Subject: Toy quadcopter with its own remote

Hello,

We sell toys under our own brand and have them made under contract. For next season we want a ready-to-fly toy quadcopter with a 2.4 GHz two-stick remote, for beginners of eight and up who fly indoors and in the garden. We plan on 100,000 sets a year.

Beginners hit things. At any heading, a flat wall must meet the craft before it meets a turning blade. The craft should survive a fall of 1 m onto a wooden floor, and a blocked rotor must shut down without overheating. Pilots also lose track of which end is the nose, so it must show by lights in a dim room.

With its propellers and guards on, the craft has to fit a 340 mm square, and it may weigh 180 g at most, ready to fly. It should hover for 0.12 hours, about seven minutes, on about 15 W. Its battery must be a single 3.7 V lithium cell, to suit the chargers we already sell. A child takes it out to charge it, so that must need no tool.

The remote should be no wider than 180 mm, for small hands, and control the craft at 30 m. It runs on AA cells (14.5 mm across and 50.5 mm long at most). Their compartment must open only with a tool, and whatever fastens its lid must stay on the lid. A cell put in backwards must do no harm. The set has to pass EN 71-1 and EN 62115.

Our maker is a toy moulding shop with hand assembly. It accepts no more than one slide in any mould, and its benches have screwdrivers, presses, soldering irons and glue, but no plastic welding.

Please send us your proposal.

Kind regards,
Product manager, flying toys

**Design reasoning**

## What 15 W and 180 g demand

At 180 g each rotor lifts 0.44 N. The ideal power in the air is thrust^1.5 / √(2 × air density × disc area), so the disc size decides the flight time.

| Drive | Result at 180 g | Verdict |
|---|---|---|
| 65 mm propeller on the motor shaft | 3.3 W in the air per rotor, 13 W for four before any loss | cannot hover on 15 W |
| 139 mm propeller on the motor shaft | needs over 4.5 mN m; at 0.66 mN m/A that is 7 A and 17 W of heat in an 8.5 mm can | burns out |
| 139 mm propeller, geared | 1.5 W in the air per rotor | chosen |

I size the drive for a craft of 155 g.

## Rotor drive

A bought 8.5 × 20 mm coreless motor stands beside the rotor shaft. Its 9-tooth pinion drives a 56-tooth wheel of module 0.3, for 6.2 to 1 at 9.75 mm between centres.

- **Hover:** 4.5 mN m at 4,950 rpm. With a tenth lost in the gears, the motor gives 4.5 / 6.2 / 0.9 = 0.8 mN m and takes 1.4 A.
- **Full throttle, full cell:** 6,300 rpm and 2.1 A. Lift rises with speed squared: (6,300 / 4,950)² = 1.6 times 155 g, or 1.4 times 180 g.
- **Blocked:** the controller holds each motor to 2.5 A, which is 2.5² × 0.35 Ω = 2.2 W of heat. It stops all four after half a second.
- **Teeth:** at 2.5 A the tooth force is about 1.1 N, or some 6 MPa at the root. Acetal yields at about ten times that. The jolt of a blade stopped at full speed is not in this sum, and must be worked out before release.

The 2.5 mm steel shaft runs in two oil-filled flanged bushes. Two flats drive the propeller, and a cross screw pins it. Diagonal rotors turn the same way and neighbours oppose, so there are two hands of propeller.

## Arms that take a fall

Rotors 155 mm apart leave 16 mm between neighbouring blade tips. I prefer four equal arms to a one-piece cross: one set of pod moulds serves all four corners, and a bent arm can be replaced.

A 1 m fall stopped in 10 mm means 100 g on average and about 200 g at its peak. If the craft lands flat, each pod of about 20 g pulls with up to 40 N, 63 mm outside the body wall.

| Arm, 6 mm tube with 0.5 mm wall | Force at the pod to yield |
|---|---|
| ABS, 40 MPa | 11 mm³ × 40 / 63 = 7 N |
| Aluminium 6061-T6, 270 MPa | 47 N |

Aluminium it is, though heavier guards will eat into the 7 N left, so the sum for a wider tube must cover flat landings too. Two 3 mm pegs, one on the bowl and one on the clamp, enter each tube and stop it turning. The tube also carries the motor and light wires, so their plugs are chosen to pass its 5 mm bore.

Four legs stand under the body, and the pods' feet hang 12.5 mm above the floor. On a rough landing the craft tips about 12° fore and aft, or 15° sideways, before a foot catches it.

## Keeping walls off the blades

A full ring round each rotor protects best. At 7.3 mm² of section, four rings 147 mm across weigh about 12 g before any strut. Open loops pointing outward weigh about 7 g complete, so I began with loops.

They reach 86 mm from the rotor axis and are 35 mm wide. The worst case is a wall square to the nose: the loop's corner stands 149.1 mm from the middle of the craft and the blade tip 147.1 mm. That leaves 2 mm with the craft level, and about 1 mm when it leans 20° into the wall, because the blades turn above the bar.

A heel reaches back under the pod's cap, 7.9 mm behind the screws. A lift of 10 N at the bar therefore pulls on the two screws with 10 × 82 / 7.9 = 104 N. Over 1.7 mm of full thread each, that shears the ABS at about 7 MPa.

## Body, battery and lights

The body is a bowl and a dome, joined in the plane of the arms. Four milky panels stand in windows along that joint, held by lips behind both rims, without screws. White lights shine in front and at the sides, and red ones at the tail and the rear pods.

The 750 mAh cell lies in a bay open to the belly. In hover each motor takes its 1.4 A at about 2.6 V, so four draw 4 × 1.4 × 2.6 / 3.7 = 3.9 A from the cell. With lights and logic that is 4.1 A, and 0.12 h uses 0.49 Ah. The door slides on four hooks, and a fingernail frees its latch. The connector is rated for 9 A steady against 8.7 A at full throttle.

## A remote round four AA cells

Four cells side by side need about 60 mm of height with their contacts and would run up under the circuit board. Two rows of two, end to end, need only 29 mm and lie below it in a case 159 mm wide.

Shoulders before each contact admit a cell's pip but keep its flat end away. With contacts at the ends of a row only, that stops a reversed cell at the plus end but not at the spring end, where the other three cells would drive current backwards through it. Each row therefore has a contact between its cells too, with shoulders for one's pip and a spring for the other's flat end, in a box 116 mm long. The shoulders stand 0.6 mm over the contact's pip, and still 0.3 mm when the spring pushes the middle plate forward in its slot. The plus plates at the rows' ends have 0.7 mm of play in their wider slots, so glue at their tails has to hold them back against the end wall; the model lacks that joint so far. With it, a reversed cell makes no circuit in any of the four places. The cover hooks in at its foot and has one captive screw. Both radios have a 31 mm wire aerial, a quarter wave at 2.4 GHz; the remote's runs up into the antenna.

## Pieces, materials and processes

At 100,000 sets a year moulds are the natural choice for nearly everything. Outer walls lean 1°, ribs 0.6°, and edges where mould halves shut on each other 3°.

| Pieces | Material | Process and what it asks |
|---|---|---|
| Bowl, dome, door, clamps, strap | ABS | moulded; thick bosses are cored |
| Pod frame | ABS | moulded, with one slide for the tube's bore |
| Pod cap and bottom | ABS | moulded |
| Light panels, pod rings, lamp lens | PS | moulded |
| Legs, guards, propellers | PP, which bends before it breaks | moulded; the propeller needs one slide, for its cross screw's hole |
| Feet | TPE | moulded, stretched on |
| Pinion, wheel | acetal | moulded; teeth and bore in one mould half, so they run true |
| Arm tube | aluminium 6061-T6 | sawn, drilled |
| Rotor shaft | stainless steel 304 | headed, drilled, ground |
| Remote's shells, cover, antenna, controls | ABS | moulded |
| Cell contacts | steel DC01 | stamped, nickel plated |
| Cell springs | spring steel | coiled, nickel plated |
| Circuit boards | FR4 | etched, populated |

Motors, bushes, gimbals, switches, connectors, grommets, battery and screws are bought.

## Assembly and service

1. Press the bushes and tube into the pod frame, and glue in its light board. Draw the plugs through the empty motor cage and the tube, then press in the motor.
2. Lock the tube with its screw, feed the shaft up from below, and close the pod. Pin the propeller.
3. Fit the legs, the switch with its strap and the light boards to the bowl. Lay the arms on their pegs and clamp them. Screw down the flight board in its grommets and plug in the leads.
4. Stand the panels in the bowl and close the dome with four screws from below. Plug in the battery, lay it in its bay and slide the door shut.
5. Push the two plus plates at the ends of the cell box back against its wall and glue them at their tails. Build the remote's board, screw it into the front shell, plug in the cells' lead and close the back.

A propeller comes off with one screw. A guard comes off with its own two once the propeller and the pod's cap are off. An arm needs the dome off, and closed rings will have to come off before the dome.

## Check against the brief

| Target | Verdict |
|---|---|
| 340 mm square | met: about 298 mm over the loops, and 155 + 147 = 302 mm over closed rings |
| 180 g craft | to be weighed with the heavier guards and arms; the drive is sized for 155 g |
| 0.12 h hover at about 15 W | calculated for 155 g only: 3.7 V × 4.1 A = 15 W, two thirds of the cell; to be worked out again with heavier guards and arms, and flown |
| Single 3.7 V cell, out without tools | met: one 852540 cell, behind a door that a fingernail opens |
| Wall before blade | missed in a knock that bends the guard; met with the guard unbent, by 2 mm level and about 1 mm at 20° of lean; to be tested at speed |
| 1 m fall | missed in a fall onto one pod, which can bend its tube; other falls to be tested |
| Blocked rotor | limit set at 2.5 A; to be tested |
| Nose shown by lights | met: white at the nose and front pods, red at the tail and rear pods |
| Remote under 180 mm | met: 159 mm |
| 30 m range | to be tested |
| AA cells, tool, captive fastener | met: 29.4 mm takes two cells of 14.5 mm, and each spring gives 0.2 mm more for one of 50.5 mm; the cover's screw needs a screwdriver, and its 2.3 mm thread cannot drop through the 1.9 mm hole |
| Reversed cell does no harm | met once the plus plates are glued: in each of the four places shoulders keep its flat end off the contact, so no current flows |
| EN 71-1, EN 62115 | open: a finger can reach the blades past the loops; to be tested with closed rings |
| One slide a mould, no plastic welding | met: one slide each for pod frame and propeller; joints are screwed, pressed, snapped, glued or soldered |

Weak spots, all of them open:

- The loops leave the blades open at their sides. A chair leg or a finger can reach them. A closed ring at blade height must replace each loop, for at least 5 g more in all. The rings overhang the dome, so guards, caps and propellers must then go on after it.
- The guard's slender struts bend aside under an estimated 2 N at the loop's corner, and the 2 mm is then gone. At 180 g, a bump at 1 m/s stopped in 2 mm takes 45 N on average and about 90 N at its peak. A ring may give further than that, but its struts must keep it between wall and blade.
- A fall straight onto one pod can exceed 47 N and bend its tube. The tube must be wider round the same bore, by a size to be worked out for that fall; socket, clamp and the dome's thin rim above the tube must be strengthened to match.
- The battery connector has only 3% in hand at full throttle, on a calculated current. It needs a larger connector, or a lower limit on the four motors together.
- The propeller's gates are on its trailing edges, so the hub fills through a thinner wall. First shots need a check for sink, and the blade roots must be thickened if it shows.
- With both axes of a stick pushed fully, its window's corner stops it at about 23° instead of 25°. The remote's controller must take 23° as full travel.

Not yet in the model that follows, and all needed before its release:

- closed rotor guards
- stronger arms, with their seats in pod and body
- the glued joint of the two plus plates in the cell box
- a larger battery connector, or a lower limit on the four motors together

design.py (build123d, millimetres) builds the pieces and their assembly, and ends with product, the parts list, where each made piece names the folder of its shop programs. Its other words: bodies: what moves as one, the first standing still; joins: how the copies of a body hold; joints: a tree, each at 0 in the pose drawn; holds_by: the pair that keeps a setting, or hand, or load; couples: gears, screws, belts and cables; followers: pushed along until they touch; cables: drawn only; order: each copy with the way it comes from, and how far; show: about six seconds of the product at work; beside: lies by the product; yearly: how many are made in a year; spec: the ratings, loads, sizes and flows of such a product; drives: what moves each axis; tools: tool points with their payload; balances: it walks, flies, swims or balances. Part 1 of 3:

FILE: design.py
"""Saucer-body toy quadcopter with four geared rotors, and its 2.4 GHz remote."""
from functools import cache
from math import acos, atan, cos, degrees, hypot, pi, radians, sin, sqrt, tan, tanh

from build123d import *


CUT = Mode.SUBTRACT
DRAFT = 1  # outer walls, degrees
RIB_DRAFT = 0.6  # ribs, bosses and bores
SHUT_DRAFT = 3  # edges of openings at which the halves of a mould shut on each other
LEAN, RIB_LEAN, SHUT_LEAN = (tan(radians(a)) for a in (DRAFT, RIB_DRAFT, SHUT_DRAFT))

# ---- Craft. Heights count from the plane of the arm tubes; the nose points to +y.
ROTOR_SPACING = 155
ARM_REACH = ROTOR_SPACING / sqrt(2)
ARM_HEIGHT = 36
WALL = 1
ARMS = {"front right": 45, "front left": 135, "rear left": 225, "rear right": 315}
BLADE_ANGLES = [-51, 46, -28.5, 30.5]
SIDES = [90, 180, 270, 0]  # the light panels: nose, left, tail, right

# Tapping screws: diameter, length, pilot hole, clearance hole
POD_SCREW = (1.4, 5, 1.1, 1.6)
CAP_SCREW = (1.7, 14, 1.3, 1.9)
BODY_SCREW = (1.7, 6, 1.3, 1.9)
REMOTE_SCREW = (2.3, 8, 1.8, 2.6)
CAPTIVE_SCREW = (2.3, 12, 1.8, 2.7)
SCREW_WASHER = (5.4, 0.4)  # formed under the head of the flight board's screws
NECK_D, NECK_LENGTH = 1.6, 7  # the plain part of the captive screw

# Body
BODY_R = 47
BELT_TOP, BELT_BOTTOM = 8.5, -8
DOME_TOP = 23.3
CROWN_R, CROWN_Z = 20.5, 21.8
DOME_FLANK = (34, 17.3)
VENT_D, VENT_R, VENT_START = 1.1, 18.3, 75
BELLY_R, BELLY_Z = 34, -15.5
FLOOR_Z = BELLY_Z + WALL
WINDOW_HALF, WINDOW_TOP, WINDOW_BOTTOM = 27.2, 7, -6.5  # widest at the joint of dome and bowl
PANEL_R, PANEL_WALL, PANEL_LIP = 46.8, 0.9, 0.9
PANEL_STOPS = [side + a for side in SIDES for a in (-20, 20)]
DOME_SCREWS = [(x * 23, y * 33) for x in (-1, 1) for y in (-1, 1)]
DOME_SEAT_Z = -1.2
BOSS_D = 3.6
LEGS = [(x * 34, y * 22) for x in (-1, 1) for y in (-1, 1)]
LEG_D, LEG_SPLAY, LEG_KNEE, LEG_SEAT_Z = 4.2, 3.4, 7, -13.8
PEG_FLAT, PEG_LENGTH, PEG_SLIT, PEG_BARB, LEG_SOCKET_D = 1.4, 6, 1.2, 0.4, 6.4
PRESS = 0.05  # interference of pressed plastic pieces; each is also trapped, pinned or keyed
CRUSH = 0.09  # interference left on ribs that are crushed in fitting
PLAY = 0.2  # between moulded pieces that slide or drop together

# Battery bay, door and switch
BATTERY = (25, 42, 8.5)  # pouch cell 852540
BAY_HALF, BAY_BACK, BAY_FRONT, BAY_TOP, BAY_WALL = 13.5, -22.5, 29.5, -4.5, 1.2
BAY_FILLET, BAY_CORNER = BAY_WALL / 2, 0.8
LEAD_D, LEAD_PITCH = 1.3, 3  # the battery's lead and the craft's, 22 AWG
LEAD_PADS = [(s * 1.8, -13.3) for s in (1, -1)]  # plus and minus on the flight board
LEAD_SLOT, LEAD_SLOT_Y = (7, 4), -12.5
BATTERY_PLUG, BATTERY_NOSE = (6.5, 6.4, 3.4), (4, 5, 2)  # each half of a BT2.0 connector, and the plug's nose
BATTERY_PLUG_AT = (0, 25.8, BAY_TOP - 0.05 - BATTERY_PLUG[2] / 2)
DOOR_HOOKS, FAR_HOOK_X = [-15, 18], 19.2
DOOR_T, HOOK_W, DOOR_LAP, DOOR_SLIDE = 1.1, 5, 1.2, 1.1
LATCH_ROOT, LATCH_KNEE, LATCH_TIP, LATCH_W, LATCH_LIFT = 6, 21, 25, 8, 2
BARB_X, BARB_W, BARB_H = (17.2, 18.8), 5, 0.7
SWITCH_AT = (-7, -29)
SWITCH = (8.6, 4, 3.7)  # miniature slide switch
SWITCH_KNOB, SWITCH_KNOB_H, SWITCH_THROW, LUG_PITCH = 2, 5, 2, 2.54
SWITCH_BACK_Z, STRAP_T, STRAP_EAR = FLOOR_Z + SWITCH[2], 1.8, 6.3
SWITCH_SCREWS = [(SWITCH_AT[0] + s * STRAP_EAR, SWITCH_AT[1]) for s in (-1, 1)]

# Boards
BOARD_HALF, BOARD_CORNER, BOARD_T = 23, 9, 1
# Along each side of the flight board, outward and aside: a mount, the socket of a body light, the socket of a pod light
MOUNT_AT, BODY_SOCKET_AT, POD_SOCKET_AT = (18.2, 8), (20.2, 1.2), (20.2, -5.2)
BOARD_Z, BOARD_HOLE, MOUNT_D, SPIGOT_D = 1, 4.5, 5.2, 3.5
DAMPER_D, DAMPER_SQUEEZE = 6, 0.15
MOUNT_TOP = 2 * BOARD_Z + BOARD_T
PLUG_PITCH, SOCKET, PLUG, PLUG_PROUD = 1, (4, 2.9, 4.25), (3, 2.8), 2  # JST SH with two poles, for the lights
SWITCH_SOCKET, SWITCH_PLUG = (5, 2.9, 4.25), (4, 2.8)  # JST SH with three poles, so that the switch's plug fits no light's socket
ARM_PITCH, ARM_SOCKET, ARM_PLUG = 1.2, (4.5, 4.2, 1.4), (3.9, 3.1, 1.25)  # Molex Pico-EZmate, for the motors; both plugs pass the tube's bore
ARM_SOCKET_R, SWITCH_SOCKET_AT = 22.6, (-13.8, 0)
POWER_PITCH, POWER_SOCKET, POWER_PLUG, POWER_PROUD = 2.5, (7.5, 5.2, 7), (7.5, 4.6), 2  # JST XH, for the remote's cells
AERIAL_D, AERIAL_LENGTH = 0.6, 31  # a quarter wave at 2.4 GHz
CRAFT_AERIAL, CRAFT_AERIAL_Z, REMOTE_AERIAL = (7.5, 16.1), 17.5, (0, 132)
LIGHT_BOARD = (6.4, 15, 0.8)
LIGHT_PADS = (1.5, 13)
BODY_LIGHT_R, BODY_LIGHT_Z = 35.5, -12
POD_LIGHT_R, POD_LIGHT_Z = 11.6, 8.5

# Arms
TUBE_D, TUBE_WALL, TUBE_LENGTH = 6, 0.5, 61
SOCKET_END, SOCKET_FLOOR = -29.5, -19.5  # from the rotor axis
SOCKET_TIP_D, SOCKET_ROOT_D = 11, 13
TUBE_START = ARM_REACH + SOCKET_FLOOR - TUBE_LENGTH
KEY_D, KEY_FROM_END, KEY_BOSS_D = 3, 4, 4.4  # two pegs, from bowl and clamp, keep the tube from turning
LOCK_FROM_END, LOCK_SEAT_Z = 5, -6  # the screw into the tube
LOCK_X = SOCKET_FLOOR - LOCK_FROM_END
CLAMP_R, CLAMP_EAR, CLAMP_W, CLAMP_T = TUBE_START + KEY_FROM_END, 6.4, 5, 1.8

# Pods; +x points away from the body
POD_R, POD_INNER_R = 17, 15.8
POD_TOP, POD_BOTTOM = 11.5, -14
BAND_TOP, BAND_BOTTOM, BAND_GAP = 4, -5, 67  # the band is broken over this angle at the arm
CAP_R, CAP_TOP = 16.6, 14.5
HUMP_X, HUMP_R, HUMP_TOP = -12, 7.8, 17.6
FOOT_D, FOOT_H, FOOT_WALL, FOOT_STRETCH = 12.5, 9.5, 1, 0.025
POD_SCREWS = [(0, -12), (0, 12)]
POD_BOSS_D, POD_WELL_Z, CAP_SEAT_Z = 3.2, -2, 12.5
RING_STOPS = [-120, -55, 55, 120]
WEB_TOP = 8
CHANNEL = (-18.4, -15.5, 2.6)  # wire way from the motor's room into the tube
CAGE_WINDOW, CAGE_RIBS, MOTOR_SEAT = (-1.4, 2.7), [-130, 0, 130], 1.3  # the motor stands in an open cage
AIR_INLETS, AIR_OUTLETS = [0, 45, 135, 180, 225, 315], [side + a for side in (0, 180) for a in (-60, -30, 0, 30, 60)]

# Rotor drive
MODULE, PINION_TEETH, GEAR_TEETH = 0.3, 9, 56
TOOTH_SHIFT, ADDENDUM, DEDENDUM, BACKLASH = 0.45, 1, 1.25, 0.1  # contact ratio 1.4, and over 1 until the centres are 0.13 too far apart
RATIO = GEAR_TEETH / PINION_TEETH
MOTOR_X = -MODULE * (PINION_TEETH + GEAR_TEETH) / 2
MOTOR_D, MOTOR_LENGTH, MOTOR_SHAFT_D, MOTOR_Z = 8.5, 20, 1, -6.5  # coreless motor 8520
PINION_Z, PINION_FACE, PINION_BORE, PINION_COLLAR = -11.3, 3.3, 0.96, (3.8, 1.2)
COLLAR_ROOM = 0.7  # round the collar in the cage's floor, for the vestige of its gate
TOWER_D, TOWER_BOTTOM, TOWER_TOP = 7, -6, 14.6
BUSH_BORE, BUSH_D, BUSH_LENGTH, FLANGE_D, FLANGE_T = 2.5, 5, 2.2, 6, 0.8
POST_D, POST_GAP = 2.4, 0.3  # the post under the shaft
GEAR_Z, GEAR_HUB_D, GEAR_HUB_H, GEAR_FACE, GEAR_RIM_Z = -12, 4.8, 5, 2, 1.4
SHAFT_D, JOURNAL_D, SHAFT_LENGTH, SHAFT_CHAMFER = 2.5, 2.47, 36, 0.2
SHAFT_FLATS, FLATS_LENGTH, HUB_PLAY = 2, 5.5, 0.06
CROSS_SCREW_Z, CROSS_HOLE = 20.5, 1.45

# Propeller
PROP_R = 69.5
HUB_D, HUB_BOTTOM, HUB_TOP, HUB_RECESS_D = 6.2, TOWER_TOP + FLANGE_T, 28.2, 3.5
CROSS_SEAT = 2.9
# One blade seen from above, corner by corner with its radius: trailing tip, leading tip, leading shoulder, waist, trailing root
BLADE_PLAN = [(PROP_R, -6.9, 3.5), (PROP_R, 2.6, 1.5), (7, 6.9, 9), (-2.4, 4.3, 3), (-12.4, 13.8, 1.5)]
BLADE_Z = (26.9, 26.2)  # its middle surface at the hub and at the tip
BLADE_SLOPE, BLADE_BOW = (0.35, 0.14), (0.009, 0.013)  # across the chord: pitch and camber, at the hub and at the tip
BLADE_T, HUB_SWELL, TWIST_ZONE = (1.3, 0.85), 1.2, 4.5
BLADE_STATIONS = range(-72, 73, 4)

# Guard
GUARD_SCREWS = [(12.2, -6.5), (12.2, 6.5)]
GUARD_SEAT_Z, GUARD_DEPTH, GUARD_TAPER, GUARD_BAR = 9.5, 4.5, 0.7, 2.8  # deepest at the root
GUARD_ROOT, GUARD_ROOT_HALF = 9.6, 8.8
GUARD_REACH, GUARD_HALF, GUARD_KNEE, GUARD_TOP = 86.5, 17.8, (67, 17.4), 25
GUARD_SCREW_Z = GUARD_SEAT_Z + 2
GUARD_HEEL, HEEL_T = [(4.3, 3.5), (GUARD_ROOT, 7.4), (GUARD_ROOT + 1, 7.4)], 2.8

# ---- Remote. x to the right, y up from its foot, z toward the pilot from the joint between the shells.
REMOTE_AT, REMOTE_TURN = (-7, 196), 1
SHELL = 1.6
FACE_Z, BACK_Z = 16, -26
FACE_EDGE, BACK_EDGE = 6.5, 5.5
OUTLINE = [(72, 0, 16), (79.5, 48, 160), (79, 130.5, 17), (47, 141.5, 40)]  # right half: corner and its radius
CREASE_Y, SHOULDER_DROP = 121, 12  # the face falls back above the crease, in degrees
BROW = [(29.5, 116), (37, 145)]
BROW_Z = 18.3
MAST_FOOT = [(25, 138), (20, 152)]
MAST_HALF = 9
CHIN = [(54, 0), (29, 46)]
CHIN_DEPTH = 1.8
STRIP_HALF, STRIP_Y, STRIP_Z = 10.8, (49.5, 103), 17.2
PAD_X, PAD_Y, PAD_RISE = (46, 71), (61.5, 116), 0.8
STUDS = [(x * 63.5, y) for x in (-1, 1) for y in (66.5, 111.5)]
LAMPS, LAMP = [(x * 14, 112.5) for x in (-1, 0, 1)], (5.5, 2)
EYE_Y, EYE_R, EYE_HOLE, EYE_W = 87.5, 5.5, 3.3, 3
DISH_R, DISH_DEPTH = 7, 0.5
PANEL_LINE, LINE_W, LINE_DEPTH = [(45, 145), (33, CREASE_Y + 0.5), (85, CREASE_Y + 0.5)], 0.8, 0.3
GRILLE_Y, GRILLE_PITCH = 53.3, 2.4
STICKS = [(-43.3, 89), (43.3, 89)]
WELL_R, WELL_Z, BALL_R, STICK_WINDOW = 23, 12.6, 19.6, 25
WINDOW_LIP = 0.4  # the window's rim is rounded, where it would run out to a feather edge
SKIRT_R, STICK_LENGTH, STICK_D, STICK_SWING = 17.5, 40.5, 9.2, 25
BUTTON_D, BUTTON_PROUD, BUTTON_TRAVEL = 10, 2.5, 0.3
FACE_BUTTONS, FACE_BUTTON_TOP, SLEEVE_Z = [(-46, 130.5), (46, 130.5)], 16.5, 8
SHOULDER_X = 60.5
SHOULDER_TILT = degrees(atan((OUTLINE[3][1] - OUTLINE[2][1]) / (OUTLINE[2][0] - OUTLINE[3][0])))
SHOULDER_Y = OUTLINE[2][1] + (OUTLINE[2][0] - SHOULDER_X) * tan(radians(SHOULDER_TILT))
TRIMS = [(-40, 55.5, 0), (40, 55.5, 0), (-15, 62, 90), (15, 62, 90)]
TRIM_SLOT, TRIM_NUB, TRIM_T, TRIM_TOP = (11, 3.8), 7, 3.4, 19
SLIDER, SLIDER_Y, SLIDER_TOP, SLIDER_SLIT = (17, 14), 68.5, 19.4, (7, 1.2)
ANTENNA_Y, ANTENNA_LENGTH, ANTENNA_COLLAR_D, ANTENNA_D = 148.5, 44, 11.5, (7.6, 4.2)
ANTENNA_STEP = 10  # below the tip

# Inside and back of the remote
PCB_Z, PCB_T, PCB_HALF, PCB_Y, PCB_HOLE = -4, 1.6, 66, (47, 135), 2.7
PCB_SCREWS = [(s * x, y) for s in (-1, 1) for x, y in ((57, 118), (26, 62), (58, 59))]
SHELL_SCREWS = [(s * x, y) for s in (-1, 1) for x, y in ((71, 112), (71, 56), (62.5, 8.5))]
REMOTE_BOSS_D, SPIGOT = 4.6, 1.5
PIVOT_H, GIMBAL, GIMBAL_H, LEVER_D, LEVER_FLAT, LEVER_H = 7.5, 16, 11, 4, 1.5, 12  # thumb-stick unit
PIVOT_Z = PCB_Z + PIVOT_H
TACT, TACT_H, PLUNGER_D, PLUNGER_H, PLUNGER_GRIP = 6, 3.5, 3.5, 7, 2.5  # tact switch 6 x 6 x 7
SHOULDER_SWITCH = 9.5  # from the shell's skin to the switch's back
FACE_STEM_Z, SHOULDER_STEM = PCB_Z + PLUNGER_H - PLUNGER_GRIP, SHOULDER_SWITCH - PLUNGER_H + PLUNGER_GRIP
FACE_FLANGE, SHOULDER_FLANGE = SLEEVE_Z - 0.5 - FACE_STEM_Z, SHOULDER_STEM - SHELL - 0.5
SLIDER_STEM_Z, SLIDER_FLANGE_Z, SLIDER_FLANGE_T = PCB_Z + SWITCH[2] + SWITCH_KNOB_H - 3, FACE_Z - SHELL - 2 * PLAY, 1.1
TRIM_PIN_D, TRIM_ARM, TRIM_Z = 2.4, 7, 11  # the nub stands as far over the pins as each switch lies aside, so it clicks at about 3 N
TRIM_ARM_Z, TRIM_SWING = PCB_Z + PLUNGER_H - TRIM_Z + 1, 2.5
ANTENNA_FLANGE_T = 1.4
CELL_D, CELL_LENGTH = 14.3, 50.3  # AA cell, IEC LR6
CELL_ROWS, CELL_Z = (22.2, 36.8), -16.9
BOX_Y, BOX_FLOOR, BOX_FILLET, BOX_CORNER = (14.8, 44.2), -9.4, SHELL / 2, 1
COVER_HALF, COVER_Y, COVER_SCREW, COVER_HOOKS = 60, (12.5, 54), (0, 49.5), (-30, 30)
COVER_SLIDE, KEEPER_D, KEEPER_H, KEEPER_HOLE = 1.8, 5, 5.2, 1.9  # the screw's thread draws back into the keeper, and cannot pass its hole
CELL_SOCKET = (-58, 71)
CONTACT_T, CONTACT_W, CONTACT_H, PIP_D, PIP_H = 0.3, 10, 11, 2, 1.2
CONTACT_AXIS = BOX_FLOOR - CELL_Z
TAIL_W, TAIL_LENGTH, TAIL_HOLE = 3.2, 6, 1.5
SPRING_D, SPRING_WIRE, SPRING_COILS, SPRING_FREE, SPRING_FITTED = 6, 0.6, 4, 9, 6  # 4 N on a cell of 49.2, 6.7 N on one of 50.5
GUIDE_X, GUIDE_GAP = 2.1, 6.4  # shoulders before each contact: a cell's pip passes them, its flat end does not
BOX_HALF = CELL_LENGTH + 1.5 * CONTACT_T + PIP_H + SPRING_FITTED  # each row has a contact at both ends and one in the middle


# ---- Features that many pieces have. Each works on the part that is being built.
def outline(points, plane=Plane.XY):
    """A sketch of one polygon."""
    area = sum(a[0] * b[1] - b[0] * a[1] for a, b in zip(points, [*points[1:], points[0]]))
    with BuildSketch(plane) as sketch:
        Polygon(*(points if area > 0 else points[::-1]), align=None)
    return sketch.sketch


def both_sides(half):
    """The right half of an outline, closed by its mirror image."""
    return [*half, *((-p[0], *p[1:]) for p in half[::-1])]


def repeat(shape, at, mode):
    with Locations(*(at or [(0, 0)])):
        add(shape, mode=mode)


def turned(profile, at=None, mode=Mode.ADD):
    """A profile of (radius, z) points, revolved about an upright axis."""
    repeat(revolve(outline(profile, Plane.XZ), Axis.Z, mode=Mode.PRIVATE), at, mode)


def boss(d, root, tip, at=None, mode=Mode.ADD):
    """A drafted round boss or pocket, d across at its tip."""
    turned([(0, root), (d / 2 + abs(tip - root) * RIB_LEAN, root), (d / 2, tip), (0, tip)], at, mode)


def hole(d, z0, z1, at=None, mode=CUT):
    """A straight hole, as a core pin leaves it."""
    turned([(0, z0), (d / 2, z0), (d / 2, z1), (0, z1)], at, mode)


def pilot(screw, mouth, end, at):
    """The drafted hole, with its lead-in, in which a tapping screw cuts its thread."""
    r, inward = (screw[2] + min(screw[1], abs(end - mouth)) * RIB_LEAN) / 2, 1 if end > mouth else -1
    turned([(0, mouth), (r + 0.15, mouth), (r, mouth + 0.2 * inward), (r - abs(end - mouth) * RIB_LEAN, end), (0, end)], at, CUT)


def drafted(sketch, root, tip, draft=RIB_DRAFT, at=None, mode=Mode.ADD):
    """A sketch drawn from height root to height tip, narrowing on the way."""
    shape = extrude(sketch, abs(tip - root), taper=draft, mode=Mode.PRIVATE)
    repeat((shape if tip > root else shape.mirror(Plane.XY)).moved(Location((0, 0, root))), at, mode)


def rib(x, y, root, tip, at=None, mode=Mode.ADD, corner=0, draft=RIB_DRAFT):
    """A drafted block or pocket that spans x and y at its tip."""
    more = abs(tip - root) * tan(radians(draft))
    with BuildSketch() as sketch:
        with Locations((sum(x) / 2, sum(y) / 2)):
            Rectangle(abs(x[1] - x[0]) + 2 * more, abs(y[1] - y[0]) + 2 * more)
        if corner:
            fillet(sketch.vertices(), corner + more)
    drafted(sketch.sketch, root, tip, draft, at, mode)


def block(x, y, z, at=None, mode=Mode.ADD, corner=0):
    """A block or window too low to need draft."""
    rib(x, y, *z, at, mode, corner, draft=0)


def rounded_rib(x, y, root, tip, corner, crest=0, foot=0, mode=Mode.ADD):
    """A drafted block or pocket. Crest rounds the edges of its tip, and foot blends it into the wall at its root."""
    with BuildPart(mode=Mode.PRIVATE) as part:
        rib(x, y, root, tip, corner=corner)
        if crest:
            fillet(part.edges().filter_by_position(Axis.Z, tip - 0.01, tip + 0.01), crest)
        if foot:
            reach, inside = foot + 0.4, root + (0.2 if root > tip else -0.2)
            block((x[0] - reach, x[1] + reach), (y[0] - reach, y[1] + reach), (root, inside))
            fillet(part.faces().filter_by(Axis.Z).filter_by_position(Axis.Z, root - 0.01, root + 0.01)[0].inner_wires()[0].edges(), foot)
    add(part.part, mode=mode)


def upper_edges(part):
    """The edges between the side walls and the faces that look along +z."""
    tops = [edge for face in part.faces() if face.normal_at().Z > 0.5 for edge in face.edges()]
    return [edge for edge in tops if tops.count(edge) == 1]


def span(width, middle=0):
    return (middle - width / 2, middle + width / 2)


def around(angles, radius=0, z=0):
    """Places at these angles about the upright axis, each with its x pointing outward."""
    return [Rot(0, 0, a) * Pos(radius, 0, z) for a in angles]


ALONG_X = Rot(0, 90, 0)  # lays an upright axis along x
FLIP = Rot(180, 0, 0)
ARM_AXES = [place * ALONG_X for place in around(ARMS.values())]
LEG_PLACES = [Pos(x, y) * Rot(0, 0, 0 if x > 0 else 180) for x, y in LEGS]
BOARD_SCREWS = [side * Pos(*MOUNT_AT) for side in around(SIDES)]
CLAMP_PLACES = around(ARMS.values(), CLAMP_R)
CLAMP_SCREWS = [place * Pos(0, s * CLAMP_EAR) for place in CLAMP_PLACES for s in (-1, 1)]
SHOULDERS = [Pos(s * SHOULDER_X, SHOULDER_Y) * Rot(0, 0, -s * SHOULDER_TILT) * Rot(-90, 0, 0) for s in (-1, 1)]
TRIM_PLACES = [Pos(x, y) * Rot(0, 0, a) for x, y, a in TRIMS]
CONTACT_PLACES = [Pos(-s * BOX_HALF, y) * Rot(0, 0, 90 - s * 90) for s in (1, -1) for y in CELL_ROWS]
MIDDLE_PLACES = [Pos(0, y) * Rot(0, 0, a) * Pos(-CONTACT_T / 2, 0) for y, a in zip(CELL_ROWS, (0, 180))]  # the contacts between two cells
CELL_PLACES = [Pos(0, y) * Rot(0, 0, a) * Pos(x + SPRING_FITTED, 0) for y, a in zip(CELL_ROWS, (180, 0)) for x in (CONTACT_T - BOX_HALF, CONTACT_T / 2)]  # each cell's minus end, with x toward its plus


# ---- Body
@cache
def dome_body(inset=0):
    """The dome as a solid, or the room that lies inset under its skin."""
    with BuildPart() as part:
        with BuildSketch(Plane.XZ):
            with BuildLine():
                rim = (BODY_R - BELT_TOP * LEAN - inset, BELT_TOP - 0.3 * inset)
                crown = (CROWN_R - 0.2 * inset, CROWN_Z - inset)
                Polyline((0, DOME_TOP - inset), (0, 0), (BODY_R - inset, 0), rim)
                ThreePointArc(rim, (DOME_FLANK[0] - 0.45 * inset, DOME_FLANK[1] - 0.9 * inset), crown)
                TangentArc((0, DOME_TOP - inset), crown, tangent=(1, 0))
            make_face()
        revolve(axis=Axis.Z)
    return part.part


def window_half(z):
    return WINDOW_HALF - abs(z) * SHUT_LEAN


def panel_windows(edge, mode=CUT, reach=BODY_R + 1):
    rib((BODY_R - 12, reach), span(2 * window_half(edge)), -0.5 * edge / abs(edge), edge, around(SIDES), mode, draft=SHUT_DRAFT)


def make_dome():
    with BuildPart() as part:
        add(dome_body())
        add(dome_body(WALL), mode=CUT)
        panel_windows(WINDOW_TOP)
        hole(TUBE_D, BODY_R - 3, BODY_R + 1, ARM_AXES)
        hole(VENT_D, CROWN_Z - 2, DOME_TOP, around(range(VENT_START, 360, 120), VENT_R))
        # Screw bosses, and stops behind the panels
        with BuildPart():
            boss(BOSS_D, CROWN_Z, 0, DOME_SCREWS)
            rib((PANEL_R - 3.6, PANEL_R - 2.2), span(WALL), CROWN_Z, WINDOW_TOP - 1.5, around(PANEL_STOPS))
            add(dome_body(WALL / 2), mode=Mode.INTERSECT)
        pilot(BODY_SCREW, 0, 11.5, DOME_SCREWS)
    return part.part


@cache
def bowl_body(inset=0):
    """The bowl as a solid, or the room that lies inset behind its skin."""
    with BuildPart() as part:
        turned([(0, 0), (BODY_R - inset, 0), (BODY_R + BELT_BOTTOM * LEAN - inset, BELT_BOTTOM + 0.58 * inset),
                (BELLY_R - 0.27 * inset, BELLY_Z + inset), (0, BELLY_Z + inset)])
    return part.part


def bowl_hollows(mode=CUT):
    """What opens toward the belly: the bay, the windows for the door's hooks and barb, the screw wells and the cores of thick bosses"""
    hooks, window = [(0, y) for y in DOOR_HOOKS], (BELLY_Z - 1, FLOOR_Z + WALL + 2 * PLAY)
    rounded_rib(span(2 * BAY_HALF), (BAY_BACK, BAY_FRONT), BELLY_Z - 1, BAY_TOP, BAY_CORNER, BAY_FILLET, mode=mode)
    block((-BAY_HALF - DOOR_LAP - 1, -BAY_HALF + 1), span(HOOK_W + 0.4), window, hooks, mode)
    block((FAR_HOOK_X - 1, FAR_HOOK_X + WALL + DOOR_SLIDE + PLAY), span(HOOK_W + 0.4), window, hooks, mode)
    block((BARB_X[0] - PLAY, BARB_X[1] + 0.1), span(BARB_W + 0.4), (BELLY_Z - 1, FLOOR_Z), mode=mode)
    boss(3.7, BELLY_Z - 1, DOME_SEAT_Z, DOME_SCREWS, mode)
    boss(MOUNT_D - 2 * WALL - 0.2, BELLY_Z - 1, BAY_TOP - 0.3, BOARD_SCREWS[1::2], mode)
    boss(KEY_BOSS_D - 2 * WALL - 0.2, BELLY_Z - 1, -TUBE_D / 2 - 1.4, CLAMP_PLACES, mode)


def key_peg(at=None):
    """A tapered peg that centres itself in a hole of the tube's lower wall, and fills it."""
    r, skin = KEY_D / 2, -TUBE_D / 2
    turned([(0, skin - 0.5), (r + 0.04, skin - 0.5), (r - 0.02, skin + 1), (r - 0.3, skin + 1.3), (0, skin + 1.3)], at)


def peg_section(more=0):
    """The leg's own round, with a flat that keeps it from turning."""
    with BuildSketch() as sketch:
        Circle((LEG_D + more) / 2)
        with Locations((0, PEG_FLAT + more / 2)):
            Rectangle(2 * LEG_D, LEG_D, align=(Align.CENTER, Align.MIN), mode=CUT)
    return sketch.sketch


def light_slot(z, at, mode=CUT):
    block(span(LIGHT_BOARD[2] + PLAY, LIGHT_BOARD[2] / 2), span(LIGHT_BOARD[0] + PLAY), (z, z + 3), at, mode)


def make_bowl():
    low = BELLY_Z + WALL / 2
    with BuildPart() as part:
        add(bowl_body())
        add(bowl_body(WALL), mode=CUT)
        panel_windows(WINDOW_BOTTOM)
        with BuildPart():
            turned([(BODY_R - 1.7, 0), (BODY_R, 0), (BODY_R, low), (BODY_R - 2, low)])  # the wall is thicker where it carries a tube
            panel_windows(BELLY_Z)
            rounded_rib(span(2 * (BAY_HALF + BAY_WALL)), (BAY_BACK - BAY_WALL, BAY_FRONT + BAY_WALL), FLOOR_Z, BAY_TOP + BAY_WALL, BAY_CORNER + BAY_WALL, BAY_FILLET + BAY_WALL, BAY_FILLET)
            rib(span(LEAD_SLOT[0] + 2 * WALL), span(LEAD_SLOT[1] + 2 * WALL, LEAD_SLOT_Y), BAY_TOP, BAY_TOP + 3, corner=1.6)  # a collar, in which hot glue grips the lead
            boss(MOUNT_D, low, 0, BOARD_SCREWS)
            rib((BAY_HALF - MOUNT_AT[0], 0), span(2.4), low, BAY_TOP, BOARD_SCREWS[1::2])  # ties the outer two to the bay
            boss(BOSS_D, low, 0, CLAMP_SCREWS)
            rib(span(1.5), span(2 * CLAMP_EAR), low, 0, CLAMP_PLACES)  # saddles
            boss(KEY_BOSS_D, low, -TUBE_D / 2 + 0.1, CLAMP_PLACES)
            boss(5.8, low, 0, DOME_SCREWS)
            rib((PANEL_R - 3.6, PANEL_R - 2.2), span(WALL), low, WINDOW_BOTTOM + 1.5, around(PANEL_STOPS))
            rib(span(LIGHT_BOARD[2] + 2 * WALL + PLAY, LIGHT_BOARD[2] / 2), span(LIGHT_BOARD[0] + 2 * WALL + PLAY), low, BODY_LIGHT_Z + 3, around(SIDES, BODY_LIGHT_R))
            rib(span(SWITCH[0] + 2 * WALL + PLAY), span(SWITCH[1] + 2 * WALL + PLAY), low, FLOOR_Z + 2.8, [SWITCH_AT])
            boss(POD_BOSS_D, low, SWITCH_BACK_Z, SWITCH_SCREWS)
            add(bowl_body(WALL / 2), mode=Mode.INTERSECT)
        # Leg sockets stand out of the belly by a flat seat
        socket, top = LEG_SOCKET_D / 2, LEG_SEAT_Z + PEG_LENGTH
        turned([(0, LEG_SEAT_Z), (socket, LEG_SEAT_Z), (socket + 0.05, LEG_SEAT_Z + PEG_LENGTH / 2), (socket, top), (0, top)], LEGS)
        drafted(peg_section(1.2 * PLAY), LEG_SEAT_Z, top, at=LEG_PLACES, mode=CUT)
        bowl_hollows()
        # Ribs keep the battery off the leads and out of the plug's room
        battery_top = BELLY_Z + BATTERY[2] + PLAY
        rib(span(9), span(WALL, BATTERY[1] / 2 + 0.8), BAY_TOP + 0.5, BAY_TOP - 6)
        rib(span(WALL), (0, BATTERY[1] / 2 + 0.8), BAY_TOP + 0.5, battery_top)
        rib(span(12), span(WALL, 2 - BATTERY[1] / 2), BAY_TOP + 0.5, battery_top)
        rib(span(LEAD_SLOT[0]), span(LEAD_SLOT[1], LEAD_SLOT_Y), BAY_TOP + 3, BAY_TOP, mode=CUT, corner=0.6)
        # Tube seats with their pegs, and the spigots on which the flight board's screws seat
        hole(TUBE_D, TUBE_START, BODY_R + 1, ARM_AXES)
        key_peg(CLAMP_PLACES)
        turned([(0, 0), (SPIGOT_D / 2 + 0.03, 0), (SPIGOT_D / 2, MOUNT_TOP - PLAY), (SPIGOT_D / 2 - PLAY, MOUNT_TOP), (0, MOUNT_TOP)], BOARD_SCREWS)
        pilot(BODY_SCREW, 0, -11.5, CLAMP_SCREWS)
        pilot(BODY_SCREW, MOUNT_TOP, MOUNT_TOP - BODY_SCREW[1] - 0.5, BOARD_SCREWS)
        hole(BODY_SCREW[3], DOME_SEAT_Z, 0, DOME_SCREWS)
        light_slot(BODY_LIGHT_Z, around(SIDES, BODY_LIGHT_R))
        block(span(SWITCH[0] + PLAY), span(SWITCH[1] + PLAY), (FLOOR_Z, FLOOR_Z + 3), [SWITCH_AT], CUT)
        pilot(POD_SCREW, SWITCH_BACK_Z, FLOOR_Z, SWITCH_SCREWS)
        block(span(SWITCH_KNOB + SWITCH_THROW + 0.6), span(SWITCH_KNOB + 0.6), (BELLY_Z, FLOOR_Z), [SWITCH_AT], CUT)
    return part.part


def make_light_panel():
    skin, lip = PANEL_R - PANEL_WALL, PANEL_R - 1.1
    top, bottom = WINDOW_TOP - PLAY, WINDOW_BOTTOM
    with BuildPart() as part:
        # The lips sit behind the rims of dome and bowl
        turned([(PANEL_R, bottom), (PANEL_R, top), (lip, top), (lip, top + PANEL_LIP), (lip - PANEL_WALL, top + PANEL_LIP),
                (lip - PANEL_WALL, top - PANEL_WALL), (skin, top - PANEL_WALL), (skin, bottom + PANEL_WALL), (lip - PANEL_WALL, bottom + PANEL_WALL),
                (lip - PANEL_WALL, bottom - PANEL_LIP), (lip, bottom - PANEL_LIP), (lip, bottom)])
        extrude(outline(both_sides([(window_half(z) - PLAY, z) for z in (BELT_BOTTOM, 0, BELT_TOP)]), Plane.YZ), BODY_R, mode=Mode.INTERSECT)
    return part.part


def latch_side(thick):
    """The door's latch seen from the side: its outer face, cranked for a fingernail, and what lies within thick of it."""
    face = [(LATCH_ROOT, -DOOR_T), (LATCH_KNEE, -DOOR_T), (LATCH_TIP, -DOOR_T - LATCH_LIFT)]
    return outline(face + [(x, z + thick) for x, z in face[::-1]], Plane.XZ)


def make_battery_door():
    """. Four hooks slide over the bowl's floor and a barb drops in behind them; a fingernail lifts the latch with 2 N to slide it back."""
    edge, hooks = BAY_HALF + DOOR_LAP, [(0, y) for y in DOOR_HOOKS]
    with BuildPart() as part:
        block(span(2 * edge), (BAY_BACK - DOOR_LAP, BAY_FRONT + DOOR_LAP), (-DOOR_T, 0), corner=2)
        block((0, FAR_HOOK_X + 3), span(HOOK_W + 4), (-DOOR_T, 0), hooks, corner=1.5)
        block((FAR_HOOK_X - 1 - DOOR_SLIDE, FAR_HOOK_X), span(HOOK_W), (-DOOR_T, 0), hooks, CUT)  # the far hooks are moulded through these
        for x in (-edge, FAR_HOOK_X):
            block((x, x + WALL), span(HOOK_W), (0, 2 * WALL + PLAY), hooks)
            block((x - 1 - DOOR_SLIDE, x), span(HOOK_W), (WALL + PLAY, 2 * WALL + PLAY), hooks)
        # Latch
        block((LATCH_ROOT, edge + 1), span(LATCH_W + 2.4), (-DOOR_T, 0), mode=CUT, corner=0.5)
        extrude(latch_side(DOOR_T), LATCH_W / 2, both=True)
        extrude(outline([(BARB_X[0], 0), (BARB_X[0] + 1, BARB_H), (BARB_X[1], BARB_H), (BARB_X[1], 0)], Plane.XZ), BARB_W / 2, both=True)
        # A rib under the battery's plug, ridges for the thumb, and vents
        rib(span(10), span(WALL, BATTERY_PLUG_AT[1]), 0, BATTERY_PLUG_AT[2] - BATTERY_PLUG[2] / 2 - BELLY_Z - 0.1)
        block(span(WALL), span(10), (-DOOR_T - 0.5, -DOOR_T), [(x, 0) for x in (-9, -6, -3)])
        with BuildSketch(Plane.XY.offset(-DOOR_T)):
            with Locations(*((0, s * y) for s in (-1, 1) for y in (10, 16))):
                SlotOverall(16, 3)
        extrude(amount=DOOR_T, mode=CUT)
    return part.part


def make_switch_strap():
    """. It takes the finger's push on the belly switch; the lugs pass through its slot."""
    with BuildPart() as part:
        with BuildSketch():
            SlotCenterToCenter(2 * STRAP_EAR, SWITCH[1] + 0.4)
            SlotOverall(7, 1.6, mode=CUT)
        extrude(amount=STRAP_T)
        hole(POD_SCREW[3], 0, STRAP_T, [(-STRAP_EAR, 0), (STRAP_EAR, 0)])
    return part.part


def make_leg():
    drop = ARM_HEIGHT + LEG_SEAT_Z - LEG_D / 2
    with BuildPart() as part:
        with BuildLine(Plane.XZ) as path:
            out = TangentArc((0, 0), (LEG_SPLAY / 2, -LEG_KNEE / 2), tangent=(0, -1))
            TangentArc(out @ 1, (LEG_SPLAY, -LEG_KNEE), tangent=out % 1)
            Line((LEG_SPLAY, -LEG_KNEE), (LEG_SPLAY, -drop))
        with BuildSketch():
            Circle(LEG_D / 2)
        sweep(path=path.line)
        with Locations((LEG_SPLAY, 0, -drop)):
            Sphere(LEG_D / 2, arc_size2=0, align=None)
        # A collar, and a slit peg whose two barbs snap over the bowl's socket
        r, catch = LEG_D / 2, PEG_LENGTH + 0.1
        hole(LEG_D + 1.2, -0.9, 0, mode=Mode.ADD)
        extrude(peg_section(), catch)
        with BuildPart():
            turned([(0, catch), (r + PEG_BARB, catch), (r + PEG_BARB, catch + 0.4), (r - 0.6, catch + 2), (0, catch + 2)])
            block(span(2 * LEG_D), span(2.2), (catch, catch + 2), mode=Mode.INTERSECT)
        with BuildSketch(Plane.XZ):
            with Locations((0, PEG_LENGTH)):
                SlotOverall(2 * (PEG_LENGTH - 1), PEG_SLIT, rotation=90)
        extrude(amount=LEG_D, both=True, mode=CUT)
    return part.part


# ---- Arms
def make_arm_tube():
    with BuildPart() as part:
        with BuildSketch(Plane.YZ):
            Circle(TUBE_D / 2)
            Circle(TUBE_D / 2 - TUBE_WALL, mode=CUT)
        extrude(amount=TUBE_LENGTH)
        # A hole through both walls for the pegs, and one in the lower wall for the pod's screw
        hole(KEY_D, -TUBE_D, TUBE_D, [(KEY_FROM_END, 0)])
        hole(CROSS_HOLE, -TUBE_D, 0, [(TUBE_LENGTH - LOCK_FROM_END, 0)])
    return part.part


def make_tube_clamp():
    """. Its ears seat flat on their bosses, so the screws do not bend them; its arch lies tight on the tube, and its peg enters the upper wall."""
    bore = (TUBE_D - PRESS) / 2
    with BuildPart() as part:
        with BuildSketch(Plane.YZ) as side:
            Circle(bore + 1.5)
            Rectangle(4 * CLAMP_EAR, 2 * CLAMP_T)
            fillet([v for v in side.vertices() if abs(v.X) < CLAMP_EAR], 0.8)
            Circle(bore, mode=CUT)
        extrude(amount=CLAMP_W, both=True)
        with BuildSketch(mode=Mode.PRIVATE) as plan:
            SlotCenterToCenter(2 * CLAMP_EAR - 1, CLAMP_W, rotation=90)
        drafted(plan.sketch, 0, TUBE_D, DRAFT, mode=Mode.INTERSECT)
        key_peg([FLIP])
        hole(BODY_SCREW[3], 0, CLAMP_T, [(0, -CLAMP_EAR), (0, CLAMP_EAR)])
    return part.part


# ---- Pods
def tongue(play=0, mode=Mode.ADD):
    """The part of the pod that faces the arm, where the light band is broken."""
    wide = 40 * tan(radians(BAND_GAP / 2))
    drafted(outline([(play, 0), (play - 40, wide), (play - 40, -wide)]), BAND_TOP, BAND_BOTTOM, SHUT_DRAFT, mode=mode)


def guard_notch(mode=CUT):
    block((GUARD_ROOT - 0.2, POD_R + 3), span(2 * GUARD_ROOT_HALF + 1.6), (GUARD_SEAT_Z, CAP_TOP), mode=mode, corner=2.6)


def frame_hollows(mode=CUT):
    """The motor's cage: a seat at the bottom, three sharp ribs above it, a window to each side, and the wire way, which is open to it"""
    motor, seat, wide = Pos(MOTOR_X, 0), (MOTOR_D - CRUSH) / 2, MOTOR_D / 2 + 0.35
    with BuildPart(mode=Mode.PRIVATE) as room:
        turned([(0, MOTOR_Z), (seat, MOTOR_Z), (seat, MOTOR_Z + MOTOR_SEAT), (wide - 0.15, MOTOR_Z + MOTOR_SEAT + 1), (wide, WEB_TOP), (0, WEB_TOP)], [motor])
        sections = [outline(both_sides([(land / 2, crest), (0.9, wide + 0.6)]), Plane.XY.offset(z))
                    for z, crest, land in ((MOTOR_Z, seat, 0.5), (WEB_TOP - 1, seat, 0.1), (WEB_TOP, wide, 0.1))]
        repeat(loft(sections, ruled=True, mode=Mode.PRIVATE), [motor * place * Rot(0, 0, -90) for place in around(CAGE_RIBS)], CUT)
        rib(CAGE_WINDOW, span(MOTOR_D + 3), POD_TOP + 1, MOTOR_Z + MOTOR_SEAT, [motor], draft=SHUT_DRAFT)
        rib((CHANNEL[0], MOTOR_X), span(2 * CHANNEL[2]), POD_TOP + 1, -CHANNEL[2], corner=1.2)
    add(room.part, mode=mode)


def light_pocket(mode=CUT):
    """The light board's pocket, open downward"""
    rib(span(LIGHT_BOARD[2] + PLAY, LIGHT_BOARD[2] / 2), span(LIGHT_BOARD[0] + PLAY), BAND_TOP, POD_LIGHT_Z, [(POD_LIGHT_R, 0)], mode)


def tube_socket(mode=CUT, start=SOCKET_END - 1):
    """The tube's seat, with a lead-in and a shoulder"""
    seat, way = (TUBE_D - PRESS) / 2, TUBE_D / 2 - TUBE_WALL
    turned([(0, start), (seat + 0.4, start), (seat + 0.4, SOCKET_END), (seat, SOCKET_END + 0.4), (seat, SOCKET_FLOOR), (way, SOCKET_FLOOR),
            (way, CHANNEL[0] + 1.3), (0, CHANNEL[0] + 1.3)], [ALONG_X], mode)


def make_pod_frame():
    mid, tower, seat = BAND_TOP, TOWER_D / 2, (BUSH_D - PRESS) / 2
    drum = [(POD_R, 0), (POD_R - POD_TOP * RIB_LEAN, POD_TOP), (POD_INNER_R + 0.1, POD_TOP), (POD_INNER_R, mid), (POD_INNER_R + 0.1, BAND_BOTTOM), (POD_R - 0.06, BAND_BOTTOM)]
    with BuildPart() as part:
        # Drum: whole above the light band, a tongue beside it
        with BuildPart():
            tongue()
            hole(2 * POD_R + 2, BAND_TOP, POD_TOP, mode=Mode.ADD)
        turned(drum, mode=Mode.INTERSECT)
        # Arm socket, and the foot of the motor's hump
        with BuildPart():
            turned([(0, SOCKET_END), (SOCKET_TIP_D / 2 - 0.5, SOCKET_END), (SOCKET_TIP_D / 2, SOCKET_END + 0.5), (SOCKET_ROOT_D / 2, -POD_R + 3), (0, -POD_R + 3)], [ALONG_X])
            boss(2 * HUMP_R, 0, POD_TOP, [(HUMP_X, 0)])
            hole(POD_R + POD_INNER_R, BAND_BOTTOM - 3, POD_TOP)
            hole(2 * POD_R + 0.3, BAND_BOTTOM - 3, BAND_BOTTOM)
        boss(POD_BOSS_D, -SOCKET_TIP_D / 2 + 0.5, LOCK_SEAT_Z, [(LOCK_X, 0)])
        # Bearing tower, motor cage, webs and bosses
        turned([(0, TOWER_BOTTOM), (tower - 0.12, TOWER_BOTTOM), (tower, mid), (tower - 0.12, TOWER_TOP), (0, TOWER_TOP)])
        for end in (MOTOR_Z - WALL, WEB_TOP):
            boss(MOTOR_D + 2 * WALL + (0.46 if end > mid else 0.3), mid, end, [(MOTOR_X, 0)])
        for end in (BAND_BOTTOM, WEB_TOP):
            rib((-POD_INNER_R - 0.4, MOTOR_X), span(4 + (0.1 if end > mid else 0)), mid, end)
            rib((MOTOR_X, 0), span(3 + (0.1 if end > mid else 0)), mid, end)
        rib((CHANNEL[1] - 0.9, MOTOR_X), span(7.2), mid, BAND_BOTTOM)
        rib((CHANNEL[1] - 0.9, MOTOR_X), span(7.3), mid, WEB_TOP)
        spoke = degrees(atan(GUARD_SCREWS[1][1] / GUARD_SCREWS[1][0]))
        rib((0, POD_INNER_R + 0.5), span(WALL), mid, WEB_TOP, around([-90, 90]))
        rib((0, POD_INNER_R + 0.5), span(WALL), mid, GUARD_SEAT_Z, around([-spoke, spoke]))  # the guard's root and heel bear on these
        boss(BOSS_D + 0.2, mid, POD_TOP, POD_SCREWS)
        rib(span(LIGHT_BOARD[2] + 2 * WALL + PLAY, POD_LIGHT_R + LIGHT_BOARD[2] / 2), span(2 * GUARD_SCREWS[1][1] - 1), mid, GUARD_SEAT_Z)
        boss(POD_BOSS_D, mid, GUARD_SEAT_Z, GUARD_SCREWS)
        block((POD_INNER_R - 1.1, POD_INNER_R + 0.5), span(1.2), (mid, mid + 2), around(RING_STOPS))
        block((POD_INNER_R - 1.1, POD_INNER_R), span(1.2), (mid - 1.5, mid), around(RING_STOPS))
        guard_notch()
        turned([(0, TOWER_BOTTOM), (seat + 0.2, TOWER_BOTTOM), (seat, TOWER_BOTTOM + 0.3), (seat, TOWER_BOTTOM + 2.6), (seat - 0.1, mid),
                (seat, TOWER_TOP - 2.6), (seat, TOWER_TOP - 0.3), (seat + 0.2, TOWER_TOP), (0, TOWER_TOP)], mode=CUT)
        frame_hollows()
        light_pocket()
        hole(PINION_COLLAR[0] + 2 * COLLAR_ROOM, MOTOR_Z - WALL, MOTOR_Z, [(MOTOR_X, 0)])
        tube_socket()
        boss(CAP_SCREW[3], POD_TOP, mid, POD_SCREWS, CUT)
        pilot(POD_SCREW, GUARD_SEAT_Z, GUARD_SEAT_Z - 4, GUARD_SCREWS)
        hole(POD_SCREW[2], LOCK_SEAT_Z, 0, [(LOCK_X, 0)])
    return part.part


@cache
def cap_body(inset=0):
    """The pod's cap with its hump as a solid, or the room that lies inset under its skin."""
    with BuildPart() as part:
        boss(2 * (HUMP_R - inset) - 0.2, POD_TOP, HUMP_TOP - inset, [(HUMP_X, 0)])
        fillet(part.edges().group_by(Axis.Z)[-1], 2.6 - inset)
        with BuildSketch(Plane.XZ):
            with BuildLine():
                rim = (CAP_R - 0.05 - inset, POD_TOP + 1.1 - 0.75 * inset)
                Polyline((0, CAP_TOP - inset), (0, POD_TOP), (CAP_R - inset, POD_TOP), rim)
                TangentArc((0, CAP_TOP - inset), rim, tangent=(1, 0))
            make_face()
        revolve(axis=Axis.Z)
    return part.part


def make_pod_cap():
    with BuildPart() as part:
        add(cap_body())
        add(cap_body(WALL), mode=CUT)
        # The steps of three ribs keep the motor down
        clear, step = MOTOR_D / 2 + PLAY, MOTOR_Z + MOTOR_LENGTH + 0.3
        with BuildPart():
            rib((3.2, HUMP_R), span(WALL), HUMP_TOP, POD_TOP + 0.2, [Pos(MOTOR_X, 0) * place for place in around([-115, 0, 115])])
            add(cap_body(WALL / 2), mode=Mode.INTERSECT)
            turned([(0, POD_TOP), (clear + 0.5, POD_TOP), (clear, POD_TOP + 0.7), (clear, step), (0, step)], [(MOTOR_X, 0)], CUT)
        hole(5.3, POD_TOP, POD_TOP + 1.4, POD_SCREWS, Mode.ADD)
        hole(3.5, CAP_SEAT_Z, CAP_TOP, POD_SCREWS)
        hole(CAP_SCREW[3], POD_TOP, CAP_SEAT_Z, POD_SCREWS)
        hole(TOWER_D - 0.05, POD_TOP, CAP_TOP + 1)
        hole(1.6, CAP_TOP, HUMP_TOP, [(HUMP_X - 1, -3.2), (HUMP_X - 1, 3.2)])  # the motor's vents
        guard_notch()
    return part.part


def make_pod_ring():
    outer = POD_R - 0.05
    with BuildPart() as part:
        turned([(outer, BAND_BOTTOM), (outer - 0.1, BAND_TOP), (outer - 0.1 - PANEL_WALL, BAND_TOP), (outer - PANEL_WALL, BAND_BOTTOM)])
        tongue(0.15, CUT)
    return part.part


@cache
def cup_body(inset=0):
    """The pod's bottom with the foot's spigot as a solid, or the room that lies inset behind its skin."""
    with BuildPart() as part:
        boss(2 * (POD_R - 0.1 - inset), BAND_BOTTOM, POD_BOTTOM + inset)
        fillet(part.edges().group_by(Axis.Z)[0], 1.3 - inset)
        hole(FOOT_D - 2 * FOOT_WALL - 2 * inset, POD_BOTTOM - 3 + inset, POD_BOTTOM + 2, mode=Mode.ADD)
    return part.part


def cup_wells(mode=CUT):
    boss(2.6, POD_BOTTOM - 1, POD_WELL_Z - WALL, POD_SCREWS, mode)

def make_pod_bottom():
    floor = POD_BOTTOM + WALL
    with BuildPart() as part:
        add(cup_body())
        add(cup_body(WALL), mode=CUT)
        # Cored pillars for the cap's screws, and stops behind the ring
        boss(4.5, floor - 0.5, POD_WELL_Z, POD_SCREWS)
        boss(BOSS_D, POD_WELL_Z, BAND_TOP, POD_SCREWS)
        cup_wells()
        pilot(CAP_SCREW, BAND_TOP, POD_WELL_Z, POD_SCREWS)
        rib((POD_INNER_R - 1.1, POD_INNER_R + 0.5), span(WALL), floor - 0.3, BAND_BOTTOM, around(RING_STOPS))
        block((POD_INNER_R - 1.1, POD_INNER_R), span(WALL), (BAND_BOTTOM, BAND_BOTTOM + 1.5), around(RING_STOPS))
        boss(POST_D, floor - 3.3, GEAR_Z - POST_GAP)  # holds the shaft up while a propeller is put on
        # The wheel stirs the air round the motor: it draws in near the middle and throws out at the rim
        hole(2.2, POD_BOTTOM, floor, around(AIR_INLETS, 7.8))
        hole(3.2, POD_BOTTOM, floor, around(AIR_OUTLETS, 12))
    return part.part


def make_foot():
    bore = (FOOT_D / 2 - FOOT_WALL) * (1 - FOOT_STRETCH)
    with BuildPart() as part:
        turned([(0, -FOOT_H), (FOOT_D / 2 - 0.15, -FOOT_H), (FOOT_D / 2, 0), (bore + 0.3, 0), (bore, -0.4), (bore, -3.2), (bore - 0.1, FOOT_WALL - FOOT_H), (0, FOOT_WALL - FOOT_H)])
        fillet(part.edges().group_by(Axis.Z)[0], 0.7)
    return part.part


def guard_side(drop):
    """The guard's upper edge seen from the side, or the line that lies drop under it: level on the pod, then swept up to the bar."""
    root, top = (POD_R, GUARD_SEAT_Z + GUARD_DEPTH - drop), GUARD_TOP - GUARD_TAPER * drop
    bar = (GUARD_REACH - 4.4 + 0.25 * drop, top)
    with BuildLine() as side:
        Line((-GUARD_REACH, root[1]), root)
        strut = TangentArc(root, (GUARD_KNEE[0] + 0.1 * drop, GUARD_KNEE[1] - GUARD_TAPER * drop), tangent=(1, 0))
        TangentArc(strut @ 1, bar, tangent=strut % 1)
        Line(bar, (2 * GUARD_REACH, top))
        fillet(side.vertices().sort_by_distance((*bar, 0))[0], 3)
    return side.line


def under_guard(drop, mode=Mode.ADD, half=GUARD_HALF + 1):
    """All that lies under such a line."""
    with BuildSketch(Plane.XZ) as side:
        with BuildLine():
            add(guard_side(drop))
            Polyline((-GUARD_REACH, GUARD_SEAT_Z + GUARD_DEPTH - drop), (-GUARD_REACH, -20), (2 * GUARD_REACH, -20), (2 * GUARD_REACH, GUARD_TOP - GUARD_TAPER * drop))
        make_face()
    extrude(side.sketch, half, both=True, mode=mode)


def guard_plan(inset):
    """Seen from above: the guard's outer edge, or the edge of its opening."""
    root = GUARD_ROOT + (5.4 if inset else 0)
    near, far = GUARD_ROOT_HALF - 0.85 * inset, GUARD_HALF - inset
    with BuildSketch() as plan:
        with BuildLine():
            Polyline((GUARD_REACH - 1.3 - inset, far), (root, near), (root, -near), (GUARD_REACH - 1.3 - inset, -far))
            ThreePointArc((GUARD_REACH - 1.3 - inset, -far), (GUARD_REACH - inset, 0), (GUARD_REACH - 1.3 - inset, far))
        make_face()
        fillet(plan.vertices(), 1.2 if inset else 2.6)
    return plan.sketch


def make_guard():
    with BuildPart() as part:
        under_guard(0)
        under_guard(GUARD_DEPTH, CUT)
        drafted(guard_plan(0), GUARD_SEAT_Z - 1, GUARD_TOP + 1, RIB_DRAFT, mode=Mode.INTERSECT)
        drafted(guard_plan(GUARD_BAR - 0.3), GUARD_TOP + 1, GUARD_SEAT_Z - 1, RIB_DRAFT, mode=CUT)
        fillet(upper_edges(part.part), 0.7)
        block((GUARD_ROOT + 4, POD_R + 1.5), span(14), (GUARD_SEAT_Z + 0.1, GUARD_SEAT_Z + 1.3))  # web between the struts
        # The heel reaches under the cap, and cuts the pull of a knock on the screws to 10 times its force
        drafted(outline([*GUARD_HEEL, *((x, -y) for x, y in GUARD_HEEL[::-1])]), GUARD_SEAT_Z, GUARD_SEAT_Z + HEEL_T)
        hole(3, GUARD_SCREW_Z, GUARD_TOP, GUARD_SCREWS)
        hole(POD_SCREW[3], GUARD_SEAT_Z, GUARD_SCREW_Z, GUARD_SCREWS)
    return part.part


# ---- Rotor drive
def teeth(count, shift, backlash):
    """Involute teeth of 20 degrees, one of them on +x."""
    pressure = radians(20)
    pitch_r = MODULE * count / 2
    base, tip, root = pitch_r * cos(pressure), pitch_r + MODULE * (ADDENDUM + shift), pitch_r - MODULE * (DEDENDUM - shift)
    involute = lambda a: tan(a) - a
    thick = MODULE * (pi / 2 + 2 * shift * tan(pressure)) - backlash
    half = lambda r: thick / (2 * pitch_r) + involute(pressure) - involute(acos(min(base / r, 1)))
    start = max(base, root)
    at = lambda r, side: (r * cos(half(r)), side * r * sin(half(r)))
    with BuildSketch() as tooth:
        with BuildLine():
            for side in (-1, 1):
                ThreePointArc(at(start, side), at((start + tip) / 2, side), at(tip, side))
            Line(at(tip, -1), at(tip, 1))
            Polyline(at(start, -1), (0.8 * at(start, 1)[0], -0.8 * at(start, 1)[1]), (0.8 * at(start, 1)[0], 0.8 * at(start, 1)[1]), at(start, 1))
        make_face()
    with BuildSketch() as wheel:
        Circle(root)
        with PolarLocations(0, count):
            add(tooth.sketch)
    return wheel.sketch


def make_pinion():
    """Its bore is 0.04 tight on the motor's plain shaft; the collar keeps it from splitting."""
    bore, top = PINION_BORE / 2, PINION_FACE + PINION_COLLAR[1]
    with BuildPart() as part:
        extrude(teeth(PINION_TEETH, TOOTH_SHIFT, 0), PINION_FACE, dir=(0, 0, 1))
        hole(PINION_COLLAR[0], PINION_FACE, top, mode=Mode.ADD)
        turned([(0, 0), (bore, 0), (bore, top - 0.3), (bore + 0.15, top), (0, top)], mode=CUT)
    return part.part


def make_main_gear():
    hub, bore, rim = GEAR_HUB_D / 2, SHAFT_D / 2 - 0.04, MODULE * GEAR_TEETH / 2 - 1.5
    middle = GEAR_RIM_Z + GEAR_FACE / 2
    with BuildPart() as part:
        drafted(teeth(GEAR_TEETH, -TOOTH_SHIFT, BACKLASH), GEAR_RIM_Z, GEAR_RIM_Z + GEAR_FACE, 0)
        for side in (-1, 1):
            hole(2 * rim, middle + side * WALL / 2, middle + side * GEAR_FACE)
        hole(2.4, 0, GEAR_HUB_H, around(range(0, 360, 60), (hub + rim) / 2))
        turned([(0, 0), (hub - 0.05, 0), (hub, middle), (hub - 0.05, GEAR_HUB_H), (0, GEAR_HUB_H)])
        turned([(0, 0), (bore + 0.2, 0), (bore, 0.3), (bore, GEAR_HUB_H - 0.3), (bore + 0.2, GEAR_HUB_H), (0, GEAR_HUB_H)], mode=CUT)
    return part.part


def make_rotor_shaft():
    """A pin: knurled where the gear sits, ground where it runs, and with two flats that drive the propeller and line up its screw."""
    wire, journal = SHAFT_D / 2, JOURNAL_D / 2
    with BuildPart() as part:
        turned([(0, 0), (wire - SHAFT_CHAMFER, 0), (wire, SHAFT_CHAMFER), (wire, GEAR_HUB_H), (journal, GEAR_HUB_H), (journal, SHAFT_LENGTH - SHAFT_CHAMFER),
                (journal - SHAFT_CHAMFER, SHAFT_LENGTH), (0, SHAFT_LENGTH)])
        block((SHAFT_FLATS / 2, SHAFT_D), span(SHAFT_D), (SHAFT_LENGTH - FLATS_LENGTH, SHAFT_LENGTH), around([0, 180]), CUT)
        hole(CROSS_HOLE, -SHAFT_D, SHAFT_D, [Pos(0, 0, CROSS_SCREW_Z - GEAR_Z) * ALONG_X])
    return part.part


def blade_middle(x, y):
    """The height of the blades' middle surface; their pitch changes hand across the hub."""
    along = lambda ends: ends[0] + (ends[1] - ends[0]) * abs(x) / PROP_R
    return along(BLADE_Z) + along(BLADE_SLOPE) * tanh(x / TWIST_ZONE) * y - along(BLADE_BOW) * y * y
